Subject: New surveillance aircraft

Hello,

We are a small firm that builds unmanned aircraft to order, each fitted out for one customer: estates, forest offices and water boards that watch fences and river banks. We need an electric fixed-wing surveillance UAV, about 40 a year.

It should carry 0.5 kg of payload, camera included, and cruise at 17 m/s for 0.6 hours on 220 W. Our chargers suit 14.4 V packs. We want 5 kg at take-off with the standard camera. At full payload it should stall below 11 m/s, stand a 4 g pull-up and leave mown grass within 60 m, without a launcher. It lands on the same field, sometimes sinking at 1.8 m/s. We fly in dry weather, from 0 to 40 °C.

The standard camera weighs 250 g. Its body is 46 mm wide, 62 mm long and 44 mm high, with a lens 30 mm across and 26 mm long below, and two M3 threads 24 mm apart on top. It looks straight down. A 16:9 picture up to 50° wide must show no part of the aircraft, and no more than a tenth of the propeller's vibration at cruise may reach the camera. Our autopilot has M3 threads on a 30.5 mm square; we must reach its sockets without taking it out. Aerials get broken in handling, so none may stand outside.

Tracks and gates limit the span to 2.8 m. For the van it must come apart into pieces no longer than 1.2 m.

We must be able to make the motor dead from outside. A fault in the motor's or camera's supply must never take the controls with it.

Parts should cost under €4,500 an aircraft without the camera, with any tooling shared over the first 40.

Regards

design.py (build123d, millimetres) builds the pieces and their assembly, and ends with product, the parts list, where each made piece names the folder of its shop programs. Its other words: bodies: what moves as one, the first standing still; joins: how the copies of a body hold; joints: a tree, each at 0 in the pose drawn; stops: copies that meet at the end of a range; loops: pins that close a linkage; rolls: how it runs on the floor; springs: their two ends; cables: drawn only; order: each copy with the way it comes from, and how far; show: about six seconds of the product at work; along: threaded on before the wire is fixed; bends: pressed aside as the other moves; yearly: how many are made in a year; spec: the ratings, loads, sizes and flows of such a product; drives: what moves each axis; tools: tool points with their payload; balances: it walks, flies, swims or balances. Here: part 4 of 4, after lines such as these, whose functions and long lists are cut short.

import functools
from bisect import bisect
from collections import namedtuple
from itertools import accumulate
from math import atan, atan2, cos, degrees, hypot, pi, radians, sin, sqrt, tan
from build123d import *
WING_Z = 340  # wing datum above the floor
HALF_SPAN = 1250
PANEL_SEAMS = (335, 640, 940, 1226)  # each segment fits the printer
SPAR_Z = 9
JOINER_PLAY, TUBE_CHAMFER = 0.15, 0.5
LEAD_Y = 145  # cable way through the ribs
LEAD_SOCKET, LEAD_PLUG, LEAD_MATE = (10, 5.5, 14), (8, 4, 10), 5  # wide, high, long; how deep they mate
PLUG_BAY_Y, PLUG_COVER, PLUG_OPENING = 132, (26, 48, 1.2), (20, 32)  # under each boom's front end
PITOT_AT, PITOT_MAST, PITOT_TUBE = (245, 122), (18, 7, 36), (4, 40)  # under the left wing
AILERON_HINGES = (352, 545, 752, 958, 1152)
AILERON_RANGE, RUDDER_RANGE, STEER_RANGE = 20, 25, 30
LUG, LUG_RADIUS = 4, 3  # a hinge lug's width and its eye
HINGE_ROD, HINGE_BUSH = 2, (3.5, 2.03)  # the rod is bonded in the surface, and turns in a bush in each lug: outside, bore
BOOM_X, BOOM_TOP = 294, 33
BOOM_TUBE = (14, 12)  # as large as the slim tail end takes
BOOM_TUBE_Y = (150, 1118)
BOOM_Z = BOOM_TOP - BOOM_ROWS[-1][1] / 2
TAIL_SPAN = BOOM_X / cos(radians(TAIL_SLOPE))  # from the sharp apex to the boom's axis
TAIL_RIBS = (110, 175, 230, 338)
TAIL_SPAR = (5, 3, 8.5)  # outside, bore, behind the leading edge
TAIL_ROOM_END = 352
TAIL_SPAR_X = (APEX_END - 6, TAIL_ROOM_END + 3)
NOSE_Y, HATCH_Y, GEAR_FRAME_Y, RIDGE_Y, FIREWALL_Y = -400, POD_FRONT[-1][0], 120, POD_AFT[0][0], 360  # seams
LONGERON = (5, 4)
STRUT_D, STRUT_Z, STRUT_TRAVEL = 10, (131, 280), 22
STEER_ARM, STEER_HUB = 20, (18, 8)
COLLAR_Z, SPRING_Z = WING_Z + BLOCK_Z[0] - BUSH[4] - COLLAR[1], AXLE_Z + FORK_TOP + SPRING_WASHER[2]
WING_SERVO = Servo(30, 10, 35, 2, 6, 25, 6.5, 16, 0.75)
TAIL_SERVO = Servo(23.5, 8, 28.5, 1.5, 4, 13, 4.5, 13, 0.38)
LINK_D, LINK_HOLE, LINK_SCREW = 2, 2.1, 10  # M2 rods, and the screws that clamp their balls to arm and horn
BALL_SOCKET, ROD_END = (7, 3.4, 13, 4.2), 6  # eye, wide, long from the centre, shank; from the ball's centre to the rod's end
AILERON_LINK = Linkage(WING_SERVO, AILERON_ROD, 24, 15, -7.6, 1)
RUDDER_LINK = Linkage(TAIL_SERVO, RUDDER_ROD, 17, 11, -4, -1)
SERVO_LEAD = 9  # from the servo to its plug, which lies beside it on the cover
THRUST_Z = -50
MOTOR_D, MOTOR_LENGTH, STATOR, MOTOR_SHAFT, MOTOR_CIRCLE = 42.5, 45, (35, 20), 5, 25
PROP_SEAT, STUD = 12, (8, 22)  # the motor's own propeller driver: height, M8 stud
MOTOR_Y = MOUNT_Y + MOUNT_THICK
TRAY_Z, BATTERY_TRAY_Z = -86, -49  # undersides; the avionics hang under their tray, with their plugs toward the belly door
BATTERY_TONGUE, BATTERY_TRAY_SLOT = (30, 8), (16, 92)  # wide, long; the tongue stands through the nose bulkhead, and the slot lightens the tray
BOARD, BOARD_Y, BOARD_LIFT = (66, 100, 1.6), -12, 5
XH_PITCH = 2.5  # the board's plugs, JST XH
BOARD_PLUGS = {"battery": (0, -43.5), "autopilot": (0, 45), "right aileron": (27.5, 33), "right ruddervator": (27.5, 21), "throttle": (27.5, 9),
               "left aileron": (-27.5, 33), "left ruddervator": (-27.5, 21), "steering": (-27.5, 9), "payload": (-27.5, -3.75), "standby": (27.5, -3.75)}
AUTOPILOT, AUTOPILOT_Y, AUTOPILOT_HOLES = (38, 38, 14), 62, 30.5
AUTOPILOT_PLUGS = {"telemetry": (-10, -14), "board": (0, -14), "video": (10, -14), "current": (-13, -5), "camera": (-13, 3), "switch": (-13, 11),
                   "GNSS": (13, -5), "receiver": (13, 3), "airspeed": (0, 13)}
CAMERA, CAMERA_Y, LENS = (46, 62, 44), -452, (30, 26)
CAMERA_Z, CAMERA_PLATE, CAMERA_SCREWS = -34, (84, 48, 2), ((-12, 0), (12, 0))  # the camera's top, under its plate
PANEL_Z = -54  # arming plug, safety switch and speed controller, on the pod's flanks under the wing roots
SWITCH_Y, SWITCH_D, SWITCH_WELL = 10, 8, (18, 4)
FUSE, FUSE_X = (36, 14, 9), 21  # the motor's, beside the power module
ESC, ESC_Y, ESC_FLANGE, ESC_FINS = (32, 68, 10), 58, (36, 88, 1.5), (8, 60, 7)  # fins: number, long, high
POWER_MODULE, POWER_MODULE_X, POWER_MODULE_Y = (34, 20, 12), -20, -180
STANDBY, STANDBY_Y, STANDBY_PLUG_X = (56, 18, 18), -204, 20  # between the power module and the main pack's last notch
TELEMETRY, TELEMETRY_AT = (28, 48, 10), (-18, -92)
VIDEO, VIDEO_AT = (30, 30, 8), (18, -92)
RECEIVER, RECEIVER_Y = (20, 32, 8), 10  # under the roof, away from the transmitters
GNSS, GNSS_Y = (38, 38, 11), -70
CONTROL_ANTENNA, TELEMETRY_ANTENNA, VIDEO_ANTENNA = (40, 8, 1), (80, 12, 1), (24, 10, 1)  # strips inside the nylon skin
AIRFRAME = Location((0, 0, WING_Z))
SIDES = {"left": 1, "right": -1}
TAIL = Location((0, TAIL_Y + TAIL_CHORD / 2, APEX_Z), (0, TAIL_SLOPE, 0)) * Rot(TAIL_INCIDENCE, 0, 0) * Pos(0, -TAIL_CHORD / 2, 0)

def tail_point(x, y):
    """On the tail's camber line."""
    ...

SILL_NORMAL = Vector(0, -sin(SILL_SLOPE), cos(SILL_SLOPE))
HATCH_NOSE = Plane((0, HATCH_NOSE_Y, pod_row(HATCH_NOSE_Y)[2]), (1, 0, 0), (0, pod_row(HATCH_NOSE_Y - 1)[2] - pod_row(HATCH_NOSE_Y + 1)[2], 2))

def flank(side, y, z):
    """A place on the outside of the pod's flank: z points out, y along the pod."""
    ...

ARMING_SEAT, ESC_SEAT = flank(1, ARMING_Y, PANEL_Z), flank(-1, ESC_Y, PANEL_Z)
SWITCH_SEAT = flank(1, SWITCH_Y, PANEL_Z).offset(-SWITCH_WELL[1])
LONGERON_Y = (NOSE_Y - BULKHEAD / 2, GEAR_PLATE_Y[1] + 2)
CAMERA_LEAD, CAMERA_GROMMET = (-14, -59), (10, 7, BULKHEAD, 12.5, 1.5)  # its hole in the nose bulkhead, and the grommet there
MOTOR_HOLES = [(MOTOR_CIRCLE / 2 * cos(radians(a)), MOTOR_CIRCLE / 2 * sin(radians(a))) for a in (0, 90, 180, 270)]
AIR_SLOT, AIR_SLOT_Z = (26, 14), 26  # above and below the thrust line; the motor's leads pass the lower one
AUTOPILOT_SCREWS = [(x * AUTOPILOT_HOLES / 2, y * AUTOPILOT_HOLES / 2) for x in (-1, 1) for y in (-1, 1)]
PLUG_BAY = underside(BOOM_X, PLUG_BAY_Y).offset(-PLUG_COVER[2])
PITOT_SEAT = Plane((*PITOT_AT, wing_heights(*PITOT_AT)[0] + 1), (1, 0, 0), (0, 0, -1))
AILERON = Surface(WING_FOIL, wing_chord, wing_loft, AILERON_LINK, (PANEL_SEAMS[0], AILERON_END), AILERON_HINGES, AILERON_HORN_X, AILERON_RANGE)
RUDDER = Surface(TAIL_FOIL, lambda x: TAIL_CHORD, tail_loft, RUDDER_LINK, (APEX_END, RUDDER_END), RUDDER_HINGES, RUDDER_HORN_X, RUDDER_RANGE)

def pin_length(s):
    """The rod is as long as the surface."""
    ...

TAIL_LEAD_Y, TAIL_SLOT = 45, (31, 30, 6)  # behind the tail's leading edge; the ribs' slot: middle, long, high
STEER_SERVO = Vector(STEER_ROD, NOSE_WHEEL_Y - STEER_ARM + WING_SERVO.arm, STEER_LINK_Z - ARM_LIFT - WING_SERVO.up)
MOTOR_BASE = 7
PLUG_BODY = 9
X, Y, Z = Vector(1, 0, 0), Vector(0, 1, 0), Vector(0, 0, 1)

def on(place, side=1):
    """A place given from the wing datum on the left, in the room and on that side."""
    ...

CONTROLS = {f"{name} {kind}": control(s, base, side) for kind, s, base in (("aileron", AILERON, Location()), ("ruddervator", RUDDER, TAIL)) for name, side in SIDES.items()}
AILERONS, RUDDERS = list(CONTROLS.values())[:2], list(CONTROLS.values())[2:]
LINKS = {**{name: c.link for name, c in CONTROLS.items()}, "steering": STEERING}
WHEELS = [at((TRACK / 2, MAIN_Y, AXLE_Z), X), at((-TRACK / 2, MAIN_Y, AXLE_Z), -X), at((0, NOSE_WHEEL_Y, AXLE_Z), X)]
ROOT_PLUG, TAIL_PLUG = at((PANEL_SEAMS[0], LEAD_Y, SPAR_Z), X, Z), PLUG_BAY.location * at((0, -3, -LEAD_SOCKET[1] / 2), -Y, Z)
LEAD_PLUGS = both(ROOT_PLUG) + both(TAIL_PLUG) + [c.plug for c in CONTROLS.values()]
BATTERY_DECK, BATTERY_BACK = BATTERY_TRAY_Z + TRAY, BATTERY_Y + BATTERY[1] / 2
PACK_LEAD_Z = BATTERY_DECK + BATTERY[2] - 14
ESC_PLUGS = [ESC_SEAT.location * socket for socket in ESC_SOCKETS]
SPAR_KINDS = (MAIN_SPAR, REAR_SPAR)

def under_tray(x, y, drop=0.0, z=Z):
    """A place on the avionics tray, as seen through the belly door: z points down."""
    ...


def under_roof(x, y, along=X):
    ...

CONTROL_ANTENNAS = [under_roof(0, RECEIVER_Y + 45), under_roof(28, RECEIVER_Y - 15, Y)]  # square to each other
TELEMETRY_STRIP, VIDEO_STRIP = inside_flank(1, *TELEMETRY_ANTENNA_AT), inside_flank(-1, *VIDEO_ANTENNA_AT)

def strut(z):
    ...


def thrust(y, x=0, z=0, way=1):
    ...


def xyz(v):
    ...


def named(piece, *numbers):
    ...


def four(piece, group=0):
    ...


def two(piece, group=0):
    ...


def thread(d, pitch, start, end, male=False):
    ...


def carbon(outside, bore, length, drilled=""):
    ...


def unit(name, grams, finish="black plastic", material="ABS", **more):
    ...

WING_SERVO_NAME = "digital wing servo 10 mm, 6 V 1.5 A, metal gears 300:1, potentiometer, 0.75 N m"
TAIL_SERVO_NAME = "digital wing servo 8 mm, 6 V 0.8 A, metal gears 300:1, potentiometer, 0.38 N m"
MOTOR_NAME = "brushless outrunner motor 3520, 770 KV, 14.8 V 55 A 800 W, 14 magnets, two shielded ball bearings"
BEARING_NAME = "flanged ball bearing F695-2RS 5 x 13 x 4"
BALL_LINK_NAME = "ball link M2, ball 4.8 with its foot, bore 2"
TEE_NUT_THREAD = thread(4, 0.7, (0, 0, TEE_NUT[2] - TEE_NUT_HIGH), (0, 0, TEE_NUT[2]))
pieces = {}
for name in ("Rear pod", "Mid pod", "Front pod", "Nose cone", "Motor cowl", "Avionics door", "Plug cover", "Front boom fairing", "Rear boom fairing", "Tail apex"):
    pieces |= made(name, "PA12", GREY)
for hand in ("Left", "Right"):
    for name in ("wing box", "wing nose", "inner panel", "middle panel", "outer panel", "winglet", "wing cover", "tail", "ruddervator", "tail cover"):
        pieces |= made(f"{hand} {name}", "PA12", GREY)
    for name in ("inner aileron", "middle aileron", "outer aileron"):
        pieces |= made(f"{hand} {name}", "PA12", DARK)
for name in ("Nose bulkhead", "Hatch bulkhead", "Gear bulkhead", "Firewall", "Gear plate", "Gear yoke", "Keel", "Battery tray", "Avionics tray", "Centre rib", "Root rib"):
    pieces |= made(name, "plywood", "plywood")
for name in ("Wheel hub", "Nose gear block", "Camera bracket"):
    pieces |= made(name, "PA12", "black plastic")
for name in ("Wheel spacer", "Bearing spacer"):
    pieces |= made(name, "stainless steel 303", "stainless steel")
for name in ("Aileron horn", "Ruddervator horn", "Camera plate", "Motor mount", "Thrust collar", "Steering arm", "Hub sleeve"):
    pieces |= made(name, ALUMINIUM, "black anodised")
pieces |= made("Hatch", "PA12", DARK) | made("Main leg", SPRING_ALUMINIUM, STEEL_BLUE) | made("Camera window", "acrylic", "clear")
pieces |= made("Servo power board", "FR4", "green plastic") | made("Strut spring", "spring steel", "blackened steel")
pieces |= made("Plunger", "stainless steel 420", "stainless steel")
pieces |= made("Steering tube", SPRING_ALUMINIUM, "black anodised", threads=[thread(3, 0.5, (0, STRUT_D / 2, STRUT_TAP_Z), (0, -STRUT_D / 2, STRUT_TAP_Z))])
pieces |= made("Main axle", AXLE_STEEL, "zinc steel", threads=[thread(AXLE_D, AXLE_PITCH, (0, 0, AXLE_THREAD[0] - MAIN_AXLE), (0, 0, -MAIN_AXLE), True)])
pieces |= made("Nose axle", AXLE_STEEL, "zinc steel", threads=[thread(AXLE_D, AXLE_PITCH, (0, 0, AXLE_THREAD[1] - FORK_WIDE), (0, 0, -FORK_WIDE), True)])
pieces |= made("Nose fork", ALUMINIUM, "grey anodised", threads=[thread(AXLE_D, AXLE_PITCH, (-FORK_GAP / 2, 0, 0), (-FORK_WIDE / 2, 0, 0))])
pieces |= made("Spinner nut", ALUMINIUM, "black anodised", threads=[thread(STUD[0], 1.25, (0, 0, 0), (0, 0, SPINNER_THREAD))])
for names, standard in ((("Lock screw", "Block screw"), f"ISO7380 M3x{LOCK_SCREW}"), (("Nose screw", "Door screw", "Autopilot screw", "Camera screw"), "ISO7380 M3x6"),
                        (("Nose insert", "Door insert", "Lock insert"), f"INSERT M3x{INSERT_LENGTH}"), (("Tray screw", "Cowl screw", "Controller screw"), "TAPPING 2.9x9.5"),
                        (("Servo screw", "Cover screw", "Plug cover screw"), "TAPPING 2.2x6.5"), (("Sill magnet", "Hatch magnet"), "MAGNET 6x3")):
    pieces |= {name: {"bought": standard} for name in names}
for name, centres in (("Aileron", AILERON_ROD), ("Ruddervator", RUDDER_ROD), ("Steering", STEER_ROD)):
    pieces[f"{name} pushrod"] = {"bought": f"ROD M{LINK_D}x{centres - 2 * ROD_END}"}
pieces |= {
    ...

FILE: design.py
    "Firewall tee nut": unit("tee nut M4 x 6, four prongs, steel", 1.8, "zinc steel", "mild steel", threads=[TEE_NUT_THREAD]),
    "Board spacer": unit("spacer sleeve 3.2 x 6 x 5, nylon", 0.1, "white plastic", "PA6"),
    "Link socket": unit(BALL_LINK_NAME, 0.3, material="PA6-GF30", threads=[thread(LINK_D, 0.4, (BALL_SOCKET[2], 0, 0), (ROD_END - 2, 0, 0))]),
    "Link ball": unit(BALL_LINK_NAME, 0.4, "brass", "brass"),
    "Hinge bush": unit("plain bush 2 x 3.5 x 4, plastic", 0.04, "dark grey plastic", "filled pa6 with solid lubricant"),
    "Bump stop": unit("rubber buffer sleeve 6 x 10 x 10, 70 Shore A", 0.6, "black rubber", "rubber NBR"),
    "Spring washer": unit("shim ring DIN 988 10 x 16 x 1", 1, "steel", "spring steel"),
    "Grommet": unit("rubber grommet for a 16 mm hole, 16 x 12, 2 mm panel", 1.4, "black rubber", "rubber", flexible=True),
    "Camera grommet": unit("rubber grommet for a 10 mm hole, 10 x 7, 4 mm panel", 0.8, "black rubber", "rubber", flexible=True),
    "Longeron": carbon(*LONGERON, LONGERON_Y[1] - LONGERON_Y[0]),
    "Boom tube": carbon(*BOOM_TUBE, BOOM_TUBE_Y[1] - BOOM_TUBE_Y[0], ", cross-drilled"),
    "Tail spar": carbon(*TAIL_SPAR[:2], TAIL_SPAR_X[1] - TAIL_SPAR_X[0]),
    "Aileron hinge rod": carbon(HINGE_ROD, 0, pin_length(AILERON)),
    "Ruddervator hinge rod": carbon(HINGE_ROD, 0, pin_length(RUDDER)),
    "Wing servo": unit(WING_SERVO_NAME, 23, "black anodised", "aluminium"),
    "Wing servo arm": unit(WING_SERVO_NAME, 2, "black plastic", "PA6-GF30"),
    "Tail servo": unit(TAIL_SERVO_NAME, 8, "black anodised", "aluminium"),
    "Tail servo arm": unit(TAIL_SERVO_NAME, 1, "black plastic", "PA6-GF30"),
    "Lead socket": unit("keyed 3-pole socket with latch, gold pins, 3 A", 0.6, material="PA6"),
    "Lead plug": unit("keyed 3-pole plug with latch, sprung gold contacts, 3 A", 0.4, material="PA6"),
    "Tyre": unit("foam rubber tyre 80 x 16", 16, "black rubber", "rubber EPDM"),
    "Bearing outer ring": unit(BEARING_NAME, 1.6, "steel", "bearing steel 100Cr6"),
    "Bearing inner ring": unit(BEARING_NAME, 1, "steel", "bearing steel 100Cr6"),
    "Steering bush": unit("flanged plain bush 10 x 12 x 7, flange 18, plastic", 0.6, "dark grey plastic", "filled pa6 with solid lubricant"),
    "Motor stator": unit(MOTOR_NAME, 125, "copper", "aluminium", threads=[thread(3, 0.5, (x, y, 0), (x, y, MOTOR_BASE)) for x, y in MOTOR_HOLES]),
    "Motor bell": unit(MOTOR_NAME, 95, "black anodised", "steel", threads=[thread(STUD[0], 1.25, (0, 0, MOTOR_LENGTH + PROP_SEAT + 4), (0, 0, MOTOR_LENGTH + PROP_SEAT + STUD[1]), True)]),
    "Propeller": unit("pusher propeller 13 x 8 inch, two blades, 30 N at 10000 rpm", 30, "grey plastic", "PA6-GF30"),
    "Speed controller": unit("brushless speed controller 80 A, 14.8 V, sensorless, with brake, finned heat sink, XT90 and MR60 sockets", 60),
    "Battery": unit("lithium-ion pack 4S3P of 21700 cells, 14.4 V 12 Ah 90 A, with balance lead and thermistor", 840, "blue plastic", "PVC"),
    "Battery strap": unit("hook-and-loop strap 20 x 350", 5, "black fabric", "fabric", flexible=True),
    "Power module": unit("power module 90 A with current sensor, fused 7.5 A tap and XT90 socket", 20),
    "Battery plug": unit("XT90 plug 90 A", 7, "yellow plastic", "PA6"),
    "Controller plug": unit("XT90 plug 90 A", 7, "yellow plastic", "PA6"),
    "Motor plug": unit("MR60 three-pole plug 60 A", 5, "yellow plastic", "PA6"),
    "Main fuse": unit("bolt-down fuse 80 A 32 V in its holder", 10),
    "Standby pack": unit("lithium-polymer pack 3S 11.1 V 0.3 Ah 10 A, with 7.5 A fuse, balance lead and XT30 socket, on hook-and-loop tape", 30, "blue plastic", "PVC"),
    "Standby plug": unit("XT30 plug 15 A", 1, "yellow plastic", "PA6"),
    "Arming plug": unit("XT90 arming plug 90 A, its pins bridged by a pull loop", 10, "red plastic", "PA6"),
    "Arming socket": unit("XT90 panel socket 90 A", 8, "yellow plastic", "PA6"),
    "Safety switch": unit("safety push button switch 5 V with lamp", 3, "red plastic"),
    "Autopilot": unit("autopilot: flight controller board in its case, 5 V 2 W, two inertial units and barometer", 22, threads=[thread(3, 0.5, (x, y, 0), (x, y, 7)) for x, y in AUTOPILOT_SCREWS]),
    "Telemetry radio": unit("telemetry radio 900 MHz 5 V 1 W", 14),
    "Receiver": unit("control receiver 2.4 GHz 5 V", 6),
    "Video transmitter": unit("video transmitter 5.8 GHz 5 V 2 W", 12, "red anodised", "aluminium"),
    "Control antenna": unit("self-adhesive strip antenna 2.4 GHz with coaxial lead", 1),
    "Telemetry antenna": unit("self-adhesive strip antenna 900 MHz with coaxial lead", 2),
    "Video antenna": unit("self-adhesive strip antenna 5.8 GHz with coaxial lead", 1),
    "Pitot": unit("pitot-static probe with airspeed sensor, 5 V", 12, "grey plastic"),
    "GNSS receiver": unit("GNSS receiver with compass, 5 V", 18),
    "Camera": unit("surveillance camera 5 V 3 W with zoom lens", 250, "black anodised", "aluminium", threads=[thread(3, 0.5, (x, y, 0), (x, y, -6)) for x, y in CAMERA_SCREWS]),
    "Isolator": unit("camera damper ball 14 x 19, hollow, 40 Shore A, 2 N/mm, for 8 mm holes in 2 mm plates", 1.1, "blue rubber", "silicone", flexible=True),
}
for kind, spar in zip(("Main", "Rear"), SPAR_KINDS):
    pieces[f"{kind} spar"] = carbon(spar.tube, spar.joiner + JOINER_PLAY, spar.reach - PANEL_SEAMS[0])
    pieces[f"{kind} joiner"] = carbon(spar.joiner, spar.bore, spar.length)

# ---- Bodies, joints and drives
SERVOS = dict(zip(LINKS, ("Wing servo-1", "Wing servo-2", "Tail servo-1", "Tail servo-2", "Wing servo-3")))
ARMS = {name: servo.replace("-", " arm-") for name, servo in SERVOS.items()}
RODS = dict(zip(LINKS, two("Aileron pushrod") + two("Ruddervator pushrod") + named("Steering pushrod")))
HORNS = dict(zip(CONTROLS, two("Aileron horn") + two("Ruddervator horn")))
HINGE_RODS = dict(zip(CONTROLS, two("Aileron hinge rod") + two("Ruddervator hinge rod")))
HINGE_BUSHES = {name: named("Hinge bush", *range(first + 1, first + len(c.bushes) + 1))
                for (name, c), first in zip(CONTROLS.items(), accumulate((len(c.bushes) for c in CONTROLS.values()), initial=0))}
WHEEL_NAMES = ("left wheel", "right wheel", "nose wheel")


def hinged(name, parent, place, axis, swing=None):
    return {"name": name, "type": "hinge", "on": parent, "moves": name, "at": xyz(place.position), "axis": xyz(axis), **({"range": [-swing, swing]} if swing else {})}


bodies = {
    "frame": ["Rear pod-1"],
    "propeller": ["Motor bell-1", "Propeller-1", "Spinner nut-1"],
    "steering": ["Steering tube-1", "Thrust collar-1", "Collar pin-1", "Steering arm-1", "Steering screw-1", "Strut spring-1"],
    "nose strut": ["Nose fork-1", "Plunger-1", "Fork pin-1", "Bump stop-1", "Spring washer-1", "Nose axle-1", "Bearing spacer-3", *two("Wheel spacer", 1), *two("Bearing inner ring", 2)],
}
joints = [hinged("propeller", "frame", thrust(MOTOR_Y), Y), hinged("steering", "frame", strut(COLLAR_Z), Z, STEER_RANGE),
          {"name": "nose strut", "type": "slide", "on": "steering", "moves": "nose strut", "at": xyz(strut(STRUT_Z[0]).position), "axis": [0, 0, 1], "range": [0, STRUT_TRAVEL]}]
drives = [{"joint": "propeller", "by": ["Motor stator-1", "Motor bell-1"], "rated": 0.6, "peak": 0.75, "speed": 60000}]
loops = []
for k, (name, c) in enumerate(CONTROLS.items()):
    hand, kind = name.capitalize().split()
    surface = [f"{hand} {part} aileron-1" for part in ("inner", "middle", "outer")] if kind == "aileron" else named(name.capitalize())
    bodies[name] = [*surface, HORNS[name], HINGE_RODS[name]]
    joints.append(hinged(name, "frame", c.hinge, Plane(c.hinge).x_dir, AILERON_RANGE if kind == "aileron" else RUDDER_RANGE))
for k, (name, linkage) in enumerate(LINKS.items()):
    axis = Plane(linkage.case).z_dir
    on_arm, on_horn = zip(two("Link ball", k), two("Link screw", k), two("Link nut", k))
    bodies[f"{name} servo"], bodies[f"{name} pushrod"] = [ARMS[name], *on_arm], [RODS[name], *two("Link socket", k)]
    bodies[name] += on_horn
    joints += [hinged(f"{name} servo", "frame", linkage.output, axis), hinged(f"{name} pushrod", f"{name} servo", linkage.balls[0], axis)]
    loops.append({"between": [f"{name} pushrod", name], "at": xyz(linkage.balls[1].position), "axis": xyz(axis)})
    # A servo gives a third of its stall torque for good, and turns 400 degrees a second.
    servo, lever = (TAIL_SERVO, RUDDER_LINK.horn) if "rudder" in name else (WING_SERVO, AILERON_LINK.horn if "aileron" in name else STEER_ARM)
    ratio = lever / servo.arm
    drives.append({"joint": name, "by": [SERVOS[name], ARMS[name]], "rated": round(servo.stall / 3 * ratio, 2), "peak": round(servo.stall * ratio, 2), "speed": round(400 / ratio)})
for k, (name, wheel) in enumerate(zip(WHEEL_NAMES, WHEELS)):
    bodies[name] = [f"Wheel hub-{k + 1}", f"Hub sleeve-{k + 1}", f"Tyre-{k + 1}", *two("Bearing outer ring", k)]
    joints.append(hinged(name, "nose strut" if k == 2 else "frame", wheel, X))


# ---- Joins
def joined(how, first, *others):
    return [[first, other, how] for other in others]


joins = [
    *joined("glue", "Nose bulkhead-1", "Front pod-1", *four("Longeron")),
    *joined("glue", "Hatch bulkhead-1", "Front pod-1", "Mid pod-1", "Keel-1", *four("Longeron")),
    *joined("glue", "Gear bulkhead-1", "Mid pod-1", "Rear pod-1", "Gear plate-1", *four("Longeron")),
    *joined("glue", "Gear yoke-1", "Rear pod-1", "Gear plate-1", *four("Longeron")),
    *joined("glue", "Rear pod-1", "Firewall-1", "Gear plate-1", "Rear joiner-1", "Left wing box-1", "Right wing box-1", *four("Longeron")),
    *joined("glue", "Mid pod-1", "Main joiner-1", "Arming socket-1", "Safety switch-1", "Left wing nose-1", "Right wing nose-1", "Left wing box-1", "Right wing box-1"),
    *joined("glue", "Mid pod-1", "GNSS receiver-1", "Receiver-1", *two("Control antenna"), "Telemetry antenna-1", "Video antenna-1"),
    *joined("glue", "Front pod-1", *four("Sill magnet")), *joined("glue", "Hatch-1", *four("Hatch magnet")),
    *[[a, b, "magnet"] for a, b in zip(four("Hatch magnet"), four("Sill magnet"))],
    *joined("glue", "Nose cone-1", "Camera window-1"), *joined("press", "Nose cone-1", "Ballast insert-1"), *joined("press", "Camera bracket-1", *four("Nose insert")),
    *joined("snap", "Camera bracket-1", *four("Isolator")), *joined("snap", "Camera plate-1", *four("Isolator")), *joined("snap", "Nose bulkhead-1", "Camera grommet-1"),
    *joined("press", "Mid pod-1", *four("Door insert")), *joined("glue", "Left wing box-1", "Pitot-1"),
    *joined("press", "Gear plate-1", *four("Gear tee nut")), *joined("press", "Firewall-1", *four("Firewall tee nut")),
    *joined("press", "Nose gear block-1", *four("Block insert")), *joined("glue", "Nose gear block-1", "Keel-1", *two("Steering bush")),
    *joined("press", "Fork pin-1", "Nose fork-1"), *joined("press", "Collar pin-1", "Thrust collar-1"), *joined("glue", "Bump stop-1", "Nose fork-1"),
    *joined("glue", "Avionics tray-1", "Telemetry radio-1", "Video transmitter-1"), *joined("glue", "Battery tray-1", "Power module-1", "Main fuse-1", "Standby pack-1"),
    *joined("press", "Standby plug-1", "Standby pack-1"), *joined("press", "Battery plug-1", "Power module-1"), *joined("press", "Arming plug-1", "Arming socket-1"), *joined("press", "Speed controller-1", "Controller plug-1", "Motor plug-1"),
    *joined("tie", "Battery-1", *two("Battery strap")), *joined("tie", "Battery tray-1", *two("Battery strap")),
    *[[f"Lead plug-{k + 1}", f"Lead socket-{k + 1}", "press"] for k in range(len(LEAD_PLUGS))],
]
for k, hand in enumerate(("Left", "Right")):
    n, box, tail, side = k + 1, f"{hand} wing box-1", f"{hand} tail-1", hand.lower()
    inner, middle, outer = (f"{hand} {part} panel-1" for part in ("inner", "middle", "outer"))
    joins += [
        *joined("glue", box, f"{hand} wing nose-1", "Main joiner-1", "Rear joiner-1", f"Centre rib-{n}"),  # the joiners in its root seats only
        *joined("glue", f"Centre rib-{n}", f"{hand} wing nose-1", f"Lead socket-{n}"),
        *joined("glue", f"Root rib-{n}", inner, f"Main spar-{n}", f"Rear spar-{n}"),
        *joined("glue", inner, f"Main spar-{n}", f"Rear spar-{n}"),
        *joined("glue", middle, inner, outer), *joined("glue", outer, f"{hand} winglet-1"),
        *joined("glue", f"{hand} middle aileron-1", f"{hand} inner aileron-1", f"{hand} outer aileron-1", f"Aileron horn-{n}"),
        *joined("glue", f"Aileron hinge rod-{n}", *bodies[f"{side} aileron"][:3]),
        *[[bush, (inner, middle, outer)[bisect(PANEL_SEAMS, x) - 1], "glue"] for bush, x in zip(HINGE_BUSHES[f"{side} aileron"], AILERON_HINGES)],
        *joined("press", inner, *named("Lock insert", 3 * k + 1, 3 * k + 2)), *joined("press", box, f"Lock insert-{3 * n}"), *joined("snap", box, f"Grommet-{n}"),
        *joined("glue", f"Boom tube-{n}", f"Front boom fairing-{n}", f"Rear boom fairing-{n}", tail),
        *joined("glue", tail, "Tail apex-1", f"Tail spar-{n}", *HINGE_BUSHES[f"{side} ruddervator"]),
        *joined("glue", f"{hand} ruddervator-1", f"Ruddervator horn-{n}", f"Ruddervator hinge rod-{n}"),
        *[[cover, f"Lead socket-{n + 2 * place}", "glue"] for place, cover in enumerate((f"Plug cover-{n}", f"{hand} wing cover-1", f"{hand} tail cover-1"), 1)],
    ]
for k in range(len(WHEELS)):
    joins += joined("glue", f"Wheel hub-{k + 1}", f"Tyre-{k + 1}", f"Hub sleeve-{k + 1}") + joined("press", f"Hub sleeve-{k + 1}", *two("Bearing outer ring", k))


# ---- Order of assembly
def put(what, way=None, travel=None, **more):
    step = {"put": [what] if isinstance(what, str) else what, **more}
    return step | {"from": xyz(way), "travel": travel} if way else step


def built(name, steps, way=None, travel=None, **more):
    """Built aside as a group, then put in."""
    return [{"group": name, "steps": steps}, put(f"@{name}", way, travel, **more)]


def linkage_steps(name, nut_way):
    """The ball links are screwed on the rod to the length that sets the surface level."""
    k, up, run = list(LINKS).index(name), Plane(LINKS[name].case).z_dir, -Plane(LINKS[name].rod).z_dir
    near, far = map(list, zip(two("Link socket", k), two("Link ball", k)))
    return [*built(f"{name} pushrod", [put(near), put(RODS[name], run, 10), put(far, run, 10)], up, 10), put(two("Link screw", k), up, 12), put(two("Link nut", k), path=[xyz(up * -3.2), *map(xyz, nut_way)])]


def plug_steps(n, lift):
    """The socket is taped to its cover, and the plug latches in it."""
    return [put(f"Lead socket-{n}", lift, 10), put(f"Lead plug-{n}", path=[xyz(Plane(LEAD_PLUGS[n - 1]).z_dir * (LEAD_MATE + 1)), xyz(lift * 15)])]


def control_steps(name, cover):
    """Servo on its cover, cover in the skin, then the pushrod."""
    k, up, down = list(CONTROLS).index(name), Plane(LINKS[name].case).z_dir, -Plane(CONTROLS[name].hinge).z_dir
    steps = [put(cover), put([SERVOS[name], ARMS[name]], -down, 25), put(two("Servo screw", k), up, 8), *plug_steps(k + 5, -down)]
    return [*built(f"{name} servo", steps, down, 25), put(four("Cover screw", k), down, 12), *linkage_steps(name, [down * 15])]


def surface_steps(name, steps, s):
    """The rod slides in dry, and is then bonded to the surface between the lugs."""
    place = Plane(CONTROLS[name].hinge)
    aft = place.y_dir if place.y_dir.Y > 0 else -place.y_dir
    return [put(HINGE_BUSHES[name], path=[xyz(place.x_dir * (LUG + 1)), xyz(aft * 15)]),
            *built(name, [*steps, put(HORNS[name], -place.z_dir, 12)], path=[xyz(aft * 12.5), [0, 70, 0]]), put(HINGE_RODS[name], -place.x_dir, pin_length(s) + 15)]


def wheel_steps(k):
    out = Plane(WHEELS[k]).z_dir
    rings = [[f"Bearing outer ring-{n}", f"Bearing inner ring-{n}"] for n in (2 * k + 1, 2 * k + 2)]
    return [put(f"Wheel hub-{k + 1}"), put(f"Hub sleeve-{k + 1}", out, 15), put(f"Tyre-{k + 1}", out, 20), put(rings[0], out, 10), put(f"Bearing spacer-{k + 1}", -out, 15), put(rings[1], -out, 10)]


def tail_steps(k, hand):
    name, span = f"{hand.lower()} ruddervator", Plane(RUDDERS[k].hinge).x_dir
    return [put(f"{hand} tail-1"), put(f"Tail spar-{k + 1}", -span, 330), *surface_steps(name, [put(f"{hand} ruddervator-1")], RUDDER),
            *control_steps(name, f"{hand} tail cover-1")]


# Nose axle, steering screw, lock screws, leg bolts and the screws of motor, mount and nose gear go in with low-strength thread lock.
# The motor's torque tightens the spinner nut.
# Leads are laid in as the pieces round them go together, and have no steps of their own
# The avionics are plugged through the belly door once their tray is in. Each lead to a cover, a panel or the speed controller has a loop, and is plugged outside.
order = [
    put("Rear pod-1"),
    *built("gear plate", [put("Gear plate-1"), put(four("Gear tee nut"), Z, 10), put("Gear yoke-1", Z, 10)], -Y, 100),
    put("Gear bulkhead-1", -Y, 20),
    *built("firewall", [put("Firewall-1"), put(four("Firewall tee nut"), -Y, 10)], Y, 20),
    *built("mid pod", [put("Mid pod-1"), put(four("Door insert"), -Z, 10), put(["GNSS receiver-1", "Receiver-1", *two("Control antenna")], -Z, 230),
                       put("Telemetry antenna-1", path=[[-20, 0, 0], [0, -60, 0]]), put("Video antenna-1", path=[[55, 0, 0], [0, 0, -80]]),
                       put("Arming socket-1", ARMING_SEAT.z_dir, 20), put("Safety switch-1", SWITCH_SEAT.z_dir, 20)], -Y, 20),
    put("Hatch bulkhead-1", -Y, 20), put("Keel-1", -Y, 10), put("Front pod-1", -Y, 200), put("Nose bulkhead-1", -Y, 20), put(four("Longeron"), -Y, 620), put(four("Sill magnet"), SILL_NORMAL, 10),
    put(["Main joiner-1", "Rear joiner-1"], X, 600),
]
for k, hand in enumerate(("Left", "Right")):
    n, out, inward = k + 1, X * (1 - 2 * k), -flank(1 - 2 * k, LEAD_Y, SPAR_Z).z_dir
    order += built(f"{hand.lower()} centre wing", [put(f"{hand} wing box-1"), put(f"Lock insert-{3 * n}", -Z, 25), put(f"{hand} wing nose-1", -Y, 20)], out, 440)
    order += [put(f"Centre rib-{n}", out, 180), put(f"Lead socket-{n}", out, 20), put(f"Grommet-{n}", path=[xyz(inward * 60), [0, -100, -50], [0, 0, -100]])]
leg = [put("Main leg-1")]
for k, out in enumerate((X, -X)):
    leg += [*built(WHEEL_NAMES[k], [*wheel_steps(k), put(f"Main axle-{k + 1}", out, 35), put(f"Wheel spacer-{k + 1}", -out, 20)], out, 20), put(f"Axle nut-{k + 1}", -out, 10)]
order += [
    put("Pitot-1", -Z, 15), *built("main gear", leg, -Z, 20), put(four("Leg spring washer"), -Z, 5), put(four("Leg bolt"), -Z, 25),
    *built("nose gear block", [put("Nose gear block-1"), put(four("Block insert"), -Y, 10), put("Steering bush-1", -Z, 10), put("Steering bush-2", Z, 10),
                               put([SERVOS["steering"], ARMS["steering"]], Z, 35), put(two("Servo screw", 4), Z, 12)], Z, 160),
    put("Camera grommet-1", -Y, 10),
    *built("camera mount", [put("Camera bracket-1"), put(two("Nose insert"), Z, 10), put(two("Nose insert", 1), -Z, 10), put(four("Isolator"), Z, 10),
                            *built("camera", [put("Camera-1"), put("Camera plate-1", Z, 10), put(two("Camera screw"), Z, 10)], Z, 80)], -Y, 20),
    put(four("Block screw"), -Y, 15),
    *built("nose leg", [put("Nose fork-1"), put("Plunger-1", Z, 60), put("Bump stop-1", Z, 70), put("Spring washer-1", Z, 30), put("Strut spring-1", Z, 30),
                        *built("steering tube", [put("Steering tube-1"), put("Thrust collar-1", Z, 80), put("Collar pin-1", X, 20)], Z, 100), put("Fork pin-1", X, 25),
                        *built("nose wheel", [*wheel_steps(2), put("Wheel spacer-3", X, 10), put("Wheel spacer-4", -X, 10)], -Z, 60), put("Nose axle-1", X, 35)], -Z, 80),
    put("Steering arm-1", Z, 20), put("Steering screw-1", Y, 20), *linkage_steps("steering", [Y * -9, Z * 160]),
    *built("nose cone", [put("Nose cone-1"), put("Ballast insert-1", Y, 140), put("Camera window-1", -Z, 10)], -Y, 160),
    put(two("Nose screw"), Z, 60), put(two("Nose screw", 1), -Z, 10),

    *built("motor", [put(["Motor stator-1", "Motor bell-1"]), put("Motor mount-1", -Y, 10), put(four("Motor screw"), -Y, 12)], Y, 20), put(four("Mount screw"), Y, 15),
    put("Motor cowl-1", Y, 80), put(two("Cowl screw"), Y, 50),
    *built("battery tray", [put("Battery tray-1"), put(["Power module-1", "Main fuse-1"], Z, 10)], path=[[0, BATTERY_TONGUE[1] + 1, 0], [0, 0, 85], [0, -30, 0], [0, 0, 75]]),
    put(two("Tray screw", 2), Z, 15),
    *built("speed controller", [put("Speed controller-1"), put(["Controller plug-1", "Motor plug-1"], -ESC_SEAT.z_dir, 10)], ESC_SEAT.z_dir, 25), put(two("Controller screw"), ESC_SEAT.z_dir, 12),
    *built("avionics", [put("Avionics tray-1"), put("Autopilot-1", -Z, 10), put(four("Autopilot screw"), Z, 10), put(four("Board spacer"), -Z, 10), put("Servo power board-1", -Z, 10),
                        put(four("Board screw"), -Z, 20), put(four("Board nut"), Z, 10), put(["Telemetry radio-1", "Video transmitter-1"], -Z, 10)], -Z, 50),
    put(four("Tray screw"), -Z, 50), put("Avionics door-1", -Z, 10), put(four("Door screw"), -Z, 10),
    # The lock screws set and clock the booms' tubes in their sockets before fairings and tail are glued on; after that all comes off as one.
    put(two("Boom tube"), Y, 330), put(named("Lock screw", 3, 6), -Z, 30), put(two("Front boom fairing"), Y, 690), put(two("Rear boom fairing"), Y, 390),
    *built("tail", [*built("left tail half", tail_steps(0, "Left")), put("Tail apex-1", -Plane(RUDDERS[0].hinge).x_dir, 20),
                    *built("right tail half", tail_steps(1, "Right"), Plane(RUDDERS[1].hinge).x_dir, 20)], Y, 100),
]
for k, hand in enumerate(("Left", "Right")):
    n, out, name = k + 1, X * (1 - 2 * k), f"{hand.lower()} aileron"
    order += [*built(f"{hand.lower()} tail plug", [put(f"Plug cover-{n}"), *plug_steps(n + 2, -PLUG_BAY.z_dir)], PLUG_BAY.z_dir, 15), put(two("Plug cover screw", k), PLUG_BAY.z_dir, 10), put(f"Lead plug-{n}", out, 10)]
    aileron = [put(f"{hand} inner aileron-1"), put(f"{hand} middle aileron-1", Plane(AILERONS[k].hinge).x_dir, 15), put(f"{hand} outer aileron-1", Plane(AILERONS[k].hinge).x_dir, 15)]
    order += built(f"{hand.lower()} panel", [
        put(f"{hand} inner panel-1"), put(named("Lock insert", 3 * k + 1, 3 * k + 2), -Z, 12), put(f"{hand} middle panel-1", out, 15), put(f"{hand} outer panel-1", out, 15),
        put([f"Main spar-{n}", f"Rear spar-{n}"], -out, 700), put(f"Root rib-{n}", -out, 30), put(f"{hand} winglet-1", out, 15),
        *surface_steps(name, aileron, AILERON), *control_steps(name, f"{hand} wing cover-1")], out, 280)
    order.append(put(named("Lock screw", 3 * k + 1, 3 * k + 2), -Z, 20))
order += [
    put("Standby pack-1", Z, 100), put("Battery-1", Z, 100), put(two("Battery strap"), in_place="threaded"), put("Battery plug-1", Z, 15), put("Standby plug-1", Z, 15),
    *built("hatch", [put("Hatch-1"), put(four("Hatch magnet"), -SILL_NORMAL, 10)], path=[[0, 12, 8], [0, 0, 60]],
           turn={"at": xyz(on(HATCH_NOSE.location).position), "axis": [1, 0, 0], "angle": 12}),
    put("Propeller-1", Y, 30), put("Spinner nut-1", Y, 15), put("Arming plug-1", ARMING_SEAT.z_dir, 25),
]


# ---- Cables
CORE, TAP, POWER, COAX = 1.2, 1.8, 5.5, 1.2  # outside diameters: 24, 18 and 10 AWG wire, and the antennas' leads
POLES, PHASES = 11, 6  # from pin to pin of an XT90 and of an MR60
LANE_X, LANE_Z, DROP_X = 36, -110, 42  # leads run over the avionics tray, round its edge and under it to their plugs
SKEW = Vector(1, 1, 1) * 0.75 * CORE  # from core to core of a lead


def cable(d, colour, *corners, side=1, core=0):
    """Straight runs between the corners (from the wing datum), with a bend at each."""
    points, way = [Vector(p) + Z * WING_Z for p in corners], []
    for k, (a, b) in enumerate(zip(points, points[1:])):
        along, ends = (b - a).normalized(), (k > 0) + (k < len(points) - 2)
        bend, aside = min(3 * d + 4, (b - a).length / max(ends, 1) - 0.3), (SKEW - along * SKEW.dot(along)) * core
        for p in (a + along * bend * (k > 0) + aside, b - along * bend * (k < len(points) - 2) + aside):
            way.append(["frame", *(xyz((side * v.X, v.Y, v.Z)) for v in (p, along))])
    return {"d": d, "finish": f"{colour} plastic", "through": way}


def lead(signal, *corners, side=1):
    return [cable(CORE, colour, *corners, side=side, core=k - 1) for k, colour in enumerate(("black", "red", signal))]


def point(place, x=0, y=0, z=0):
    return (place * Location((x, y, z))).position


def on_board(plug, shift=0):
    x, y = BOARD_PLUGS[plug]
    return under_tray(x + shift, BOARD_Y + y, BOARD_LIFT + BOARD[2]).position


def on_autopilot(plug):
    x, y = AUTOPILOT_PLUGS[plug]
    return under_tray(x, AUTOPILOT_Y + y, AUTOPILOT[2] - 3).position


def on_video(x, y):
    return under_tray(VIDEO_AT[0] + x, VIDEO_AT[1] + y, VIDEO[2]).position


def from_camera(dx, dz):
    """One of its four cores, slack over the isolators' travel, through the grommet, round the steering arm's swing and under the battery tray."""
    (x, z), back = CAMERA_LEAD, CAMERA_Y + CAMERA[1] / 2
    return [Vector(p) + Vector(dx, 0, dz) * 0.6 * CORE for p in ((x, back, z), (x, -390, z), (-22, -376, z), (-22, -300, z), (0, -230, -66), (20, -170, -66), (LANE_X, -130, -62))]


def up_to(plug, lane=LANE_Z):
    return (plug.X, plug.Y, lane), plug


def round_tray(side, z, plug, lane=LANE_Z):
    return (side * LANE_X, plug.Y, z), (side * DROP_X, plug.Y, lane), *up_to(plug, lane)


def from_module(x):
    back = POWER_MODULE_Y + POWER_MODULE[1] / 2
    return (POWER_MODULE_X + x, back, BATTERY_DECK + 6), (POWER_MODULE_X + x, back + 28, BATTERY_DECK + 6)


def into(place, y, end, way=1):
    """Straight into a plug's pole, which lies y aside and ends at z = end."""
    return point(place, y=y, z=end + 30 * way), point(place, y=y, z=end)


def from_grommet(y, z, lane):
    return (235, LEAD_Y + y, SPAR_Z + z), (LANE_X, LEAD_Y + y, SPAR_Z + z), (LANE_X, LEAD_Y + y, lane)


# Supply rails:
#   14.4 V, 65 A peak: pack > XT90 plug > power module (current sensor), where the motor's rail and that of the controls part, each with a fuse of its own.
#   14.4 V, 60.5 A peak: 80 A fuse > arming plug > 80 A speed controller > three phases of the motor.
#     Wire of 10 AWG and XT90 plugs, both good for 90 A; the motor's leads end in an MR60 plug, which passes the firewall's slot.
#   14.4 V, 4.5 A peak: the module's 7.5 A tap, ahead of the motor's fuse > servo power board. That fuse or the arming plug stops the propeller alone, and the aircraft glides.
#   11.1 V, 5.8 A peak: standby pack with its own 7.5 A fuse > XT30 plug > servo power board, which runs from 9 V up.
#     A diode in each of the board's two inputs keeps either pack from feeding the other, or the motor.
#   6 V, 5 A, left: aileron, ruddervator and steering servo, 3.8 A with all three stalled.
#   6 V, 5 A, right: aileron and ruddervator servo, 2.3 A stalled. Each servo has its own fuse, keyed plug and 3-core lead; its potentiometer is inside it.
#   5 V, 3 A: the board's third converter > autopilot > GNSS, airspeed sensor, receiver, telemetry and safety switch.
#   5 V, 2 A: the board's fourth converter, behind a 1.5 A fuse > camera (0.6 A) and video transmitter (0.4 A). A short there reaches no other rail:
# the autopilot gives them only a signal core each, for zoom and channel.
# The pack has no cut-off of its own, which would kill the controls in flight: the fuses guard it against a short circuit, the autopilot turns home
# at 3.4 V a cell, and the speed controller stops the motor at 3 V.
# The autopilot's six pulse outputs reach servos and speed controller through the board. The safety switch blocks them until it is pressed.
BATTERY_PLUG_Z, ARMING_PINS = BATTERY_DECK + POWER_MODULE[2] + PLUG_BODY, ARMING_SEAT.location
FUSE_Z, FUSE_OUTLET_X = BATTERY_DECK + FUSE[2] / 2, FUSE_X + FUSE[0] / 2 - 7
cables = [cable(POWER, colour, (x, BATTERY_BACK, PACK_LEAD_Z), (x, POWER_MODULE_Y, PACK_LEAD_Z), (x, POWER_MODULE_Y, BATTERY_PLUG_Z))
          for x, colour in ((POWER_MODULE_X - POLES / 2, "red"), (POWER_MODULE_X + POLES / 2, "black"))]
cables += [
    cable(POWER, "red", (POWER_MODULE_X + POWER_MODULE[0] / 2, POWER_MODULE_Y, FUSE_Z), (FUSE_X - FUSE[0] / 2, POWER_MODULE_Y, FUSE_Z)),
    cable(POWER, "red", *[(FUSE_OUTLET_X, POWER_MODULE_Y + FUSE[1] / 2 + reach, FUSE_Z) for reach in (0, 30)], (24, 0, PANEL_Z), *into(ARMING_PINS, POLES / 2, -14, -1)),
    cable(POWER, "red", *into(ARMING_PINS, -POLES / 2, -14, -1)[::-1], (0, GEAR_FRAME_Y - 2, PANEL_Z), *into(ESC_PLUGS[0], POLES / 2, PLUG_BODY)),
    cable(POWER, "black", *from_module(7), (14, 30, PANEL_Z - 10), *into(ESC_PLUGS[0], -POLES / 2, PLUG_BODY)),
    *lead("white", *[point(ESC_SEAT.location, z=-ESC[2] - reach) for reach in (0, 18)], (-LANE_X - 10, ESC_Y, -72), *round_tray(-1, -72, on_board("throttle"))),
    *lead("grey", *up_to(on_board("autopilot"))[::-1], *up_to(on_autopilot("board"))),
    *lead("grey", *from_module(14), (LANE_X, -100, -24), *round_tray(1, -24, on_autopilot("current"))),
    *lead("grey", *up_to(under_tray(*TELEMETRY_AT, TELEMETRY[2]).position)[::-1], *up_to(on_autopilot("telemetry"))),
    cable(CORE, "grey", *up_to(on_video(0, 10))[::-1], *up_to(on_autopilot("video"))),
    *lead("grey", point(under_roof(0, GNSS_Y), z=GNSS[2]), (0, GNSS_Y, 40), *round_tray(-1, 0, on_autopilot("GNSS"))),
    *lead("grey", point(under_roof(0, RECEIVER_Y), z=RECEIVER[2]), (0, RECEIVER_Y, 50), *round_tray(-1, 20, on_autopilot("receiver"))),
    *lead("grey", SWITCH_SEAT.offset(-13).origin, (LANE_X + 10, SWITCH_Y, PANEL_Z), (LANE_X + 10, SWITCH_Y + 16, -70), *round_tray(1, -70, on_autopilot("switch"))),
    *lead("grey", PITOT_SEAT.offset(-3).origin, (*PITOT_AT, SPAR_Z - 3.5), *from_grommet(0, -3.5, -19), *round_tray(1, -19, on_autopilot("airspeed"), LANE_Z - 3)),
    cable(CORE, "grey", *from_camera(1, 1), *round_tray(1, -62, on_autopilot("camera"))),
    cable(COAX, "yellow", *from_camera(-1, 1), *round_tray(1, -62, on_video(0, -10))),
    *lead("orange", STEER_SERVO + (-2, WING_SERVO.thick / 2, -18), STEER_SERVO + (-2, 20, -18), (LANE_X, -230, -68), *round_tray(1, -68, on_board("steering"))),
    cable(COAX, "black", under_tray(TELEMETRY_AT[0] - TELEMETRY[0] / 2 + 4, TELEMETRY_AT[1], 5).position, (DROP_X, TELEMETRY_AT[1], TRAY_Z - 5), (DROP_X, TELEMETRY_AT[1], PANEL_Z),
          *[point(TELEMETRY_STRIP, -20, 0, lift) for lift in (12, TELEMETRY_ANTENNA[2])]),
    cable(COAX, "black", under_tray(VIDEO_AT[0] + VIDEO[0] / 2, VIDEO_AT[1], 4).position, (-DROP_X, VIDEO_AT[1], TRAY_Z - 4), *[point(VIDEO_STRIP, z=lift) for lift in (12, VIDEO_ANTENNA[2])]),
]
cables += [cable(COAX, "black", *[point(under_roof(x, RECEIVER_Y + 8), z=RECEIVER[2] + lift) for lift in (0, 10)], *[point(place, z=lift) for lift in (RECEIVER[2] + 10, CONTROL_ANTENNA[2])])
           for x, place in zip((-5, 5), CONTROL_ANTENNAS)]
for way, colour in ((1, "red"), (-1, "black")):  # the payload's plug has ground at both ends, and 5 V on the pins between
    pin_y = (1 - way / 2) * XH_PITCH
    cables += [cable(CORE, colour, *from_camera(way, -1), *round_tray(1, -62, on_board("payload") + Y * pin_y)),
               cable(CORE, colour, *up_to(on_video(-8 + way, 0))[::-1], *up_to(on_board("payload") - Y * pin_y))]
cables += [cable(TAP, colour, *from_module(x - 10), (-LANE_X - x, -100, -44), *round_tray(-1, -44 + x, on_board("battery", x), LANE_Z - x)) for x, colour in ((2, "red"), (-2, "black"))]
cables += [cable(TAP, colour, (STANDBY_PLUG_X, STANDBY_Y + 2.5 * way, BATTERY_DECK + STANDBY[2] + PLUG_BODY), (STANDBY_PLUG_X, STANDBY_Y + 2.5 * way, -4 - 2 * way),
                 (STANDBY_PLUG_X, HATCH_Y, -4 - 2 * way), *round_tray(-1, -30 - 2 * way, on_board("standby") - Y * (2 * way))) for way, colour in ((1, "red"), (-1, "black"))]
cables += [cable(POWER, colour, *into(ESC_PLUGS[1], k * PHASES, PLUG_BODY)[::-1], (k * PHASES - 18, 80, -28), (k * PHASES - 18, 215, -28), (k * PHASES, 290, THRUST_Z - 30),
                 (k * PHASES, FIREWALL_Y - 15, THRUST_Z - AIR_SLOT_Z - 1), (k * PHASES, MOTOR_Y + 5, THRUST_Z - sqrt(MOTOR_D ** 2 / 4 - (k * PHASES) ** 2) - 1))
           for k, colour in ((-1, "red"), (0, "blue"), (1, "black"))]
WING_PLUG, RUDDER_PLUG, PLUG_END, SOCKET_END = AIRFRAME.inverse() * AILERONS[0].plug, AIRFRAME.inverse() * RUDDERS[0].plug, LEAD_PLUG[2] - LEAD_MATE, -LEAD_SOCKET[2]
TAIL_WAY = [(TAIL * Location(tail_point(x, y))).position for x, y in ((TAIL_RIBS[-1] - 18, 38), (TAIL_RIBS[-1] - 18, 20), (TAIL_RIBS[-1] - 7, 20), (TAIL_RIBS[-1] + 5, 38), (TAIL_ROOM_END - 4, TAIL_LEAD_Y), (TAIL_SPAN, TAIL_LEAD_Y))]
for side in SIDES.values():
    cables += [core for plug in (WING_PLUG, RUDDER_PLUG) for core in lead("orange", point(plug, z=PLUG_END + SERVO_LEAD), point(plug, z=PLUG_END), side=side)]
    cables += [
        *lead("orange", point(WING_PLUG, z=SOCKET_END), point(WING_PLUG, 3, 0, SOCKET_END - 18), (685, 150, 8), (650, 150, 8), (620, 206, 8), (400, 206, SPAR_Z),
              (400, 115, SPAR_Z), (375, 115, SPAR_Z), (375, LEAD_Y, SPAR_Z), point(ROOT_PLUG, z=PLUG_END), side=side),
        *lead("orange", point(ROOT_PLUG, z=SOCKET_END), *from_grommet(3, 1.5, -14), *round_tray(1, -14, on_board("left aileron")), side=side),
        *lead("orange", point(RUDDER_PLUG, 0.8, 0, SOCKET_END), *TAIL_WAY, (BOOM_X, PLUG_BAY_Y - 18, BOOM_Z), (BOOM_X, PLUG_BAY_Y - 18, SPAR_Z),
              point(TAIL_PLUG, -14, 0, PLUG_END + 6), point(TAIL_PLUG, z=PLUG_END + 6), point(TAIL_PLUG, z=PLUG_END), side=side),
        *lead("orange", point(TAIL_PLUG, z=SOCKET_END), point(TAIL_PLUG, z=SOCKET_END - 4.5), point(TAIL_PLUG, -9, 0, SOCKET_END - 4.5), (272, 165, SPAR_Z), (252, 165, SPAR_Z),
              *from_grommet(-3, 1.5, -9), *round_tray(1, -9, on_board("left ruddervator")), side=side),
    ]

product = {
    "name": "Fixed-wing surveillance UAV",
    "yearly": 40,
    "pieces": pieces,
    "bodies": bodies,
    "joins": joins,
    "joints": joints,
    "loops": loops,
    "drives": drives,
    "stops": [{"joint": "nose strut", "at": end, "between": ["Fork pin-1", "Steering tube-1"]} for end in (0, STRUT_TRAVEL)],
    "springs": [{"copy": "Strut spring-1", "from": ["nose strut", xyz(strut(SPRING_Z).position)], "to": ["steering", xyz(strut(COLLAR_Z).position)]}],
    "bends": [["Bump stop-1", "Steering tube-1"]],
    "rolls": {"along": [0, -1, 0], "wheels": [[name, f"Tyre-{k + 1}"] for k, name in enumerate(WHEEL_NAMES)]},
    "balances": True,  # it flies; at rest it stands on its three wheels
    "tools": [{"on": "Camera plate-1", "at": [0, CAMERA_Y, WING_Z + CAMERA_Z], "payload_kg": 0.5}],
    "cables": cables,
    "order": order,
    "show": [
        {"move": {"left aileron": AILERON_RANGE, "right aileron": AILERON_RANGE, "left ruddervator": RUDDER_RANGE, "right ruddervator": RUDDER_RANGE, "steering": STEER_RANGE}, "seconds": 0.8},
        {"move": {"left aileron": -AILERON_RANGE, "right aileron": -AILERON_RANGE, "left ruddervator": -RUDDER_RANGE, "right ruddervator": -RUDDER_RANGE, "steering": -STEER_RANGE}, "seconds": 1.2},
        {"move": {"left aileron": 0, "right aileron": 0, "left ruddervator": 0, "right ruddervator": 0, "steering": 0, "propeller": 360}, "seconds": 0.8},
        {"move": {"propeller": 2520, "roll": 500}, "seconds": 2, "steady": True},
        {"move": {"propeller": 4680, "roll": 1100, "left ruddervator": RUDDER_RANGE, "right ruddervator": -RUDDER_RANGE}, "seconds": 1.4, "steady": True},
    ],
    # watts and run_hours are those of the cruise at 17 m/s; rpm is that of full throttle on a full pack.
    "spec": {"grams": 5000, "size": [2 * HALF_SPAN, None, None], "volts": 14.4, "watts": 220, "run_hours": 0.6, "use": "aircraft, outdoor", "rpm": 10000},
}
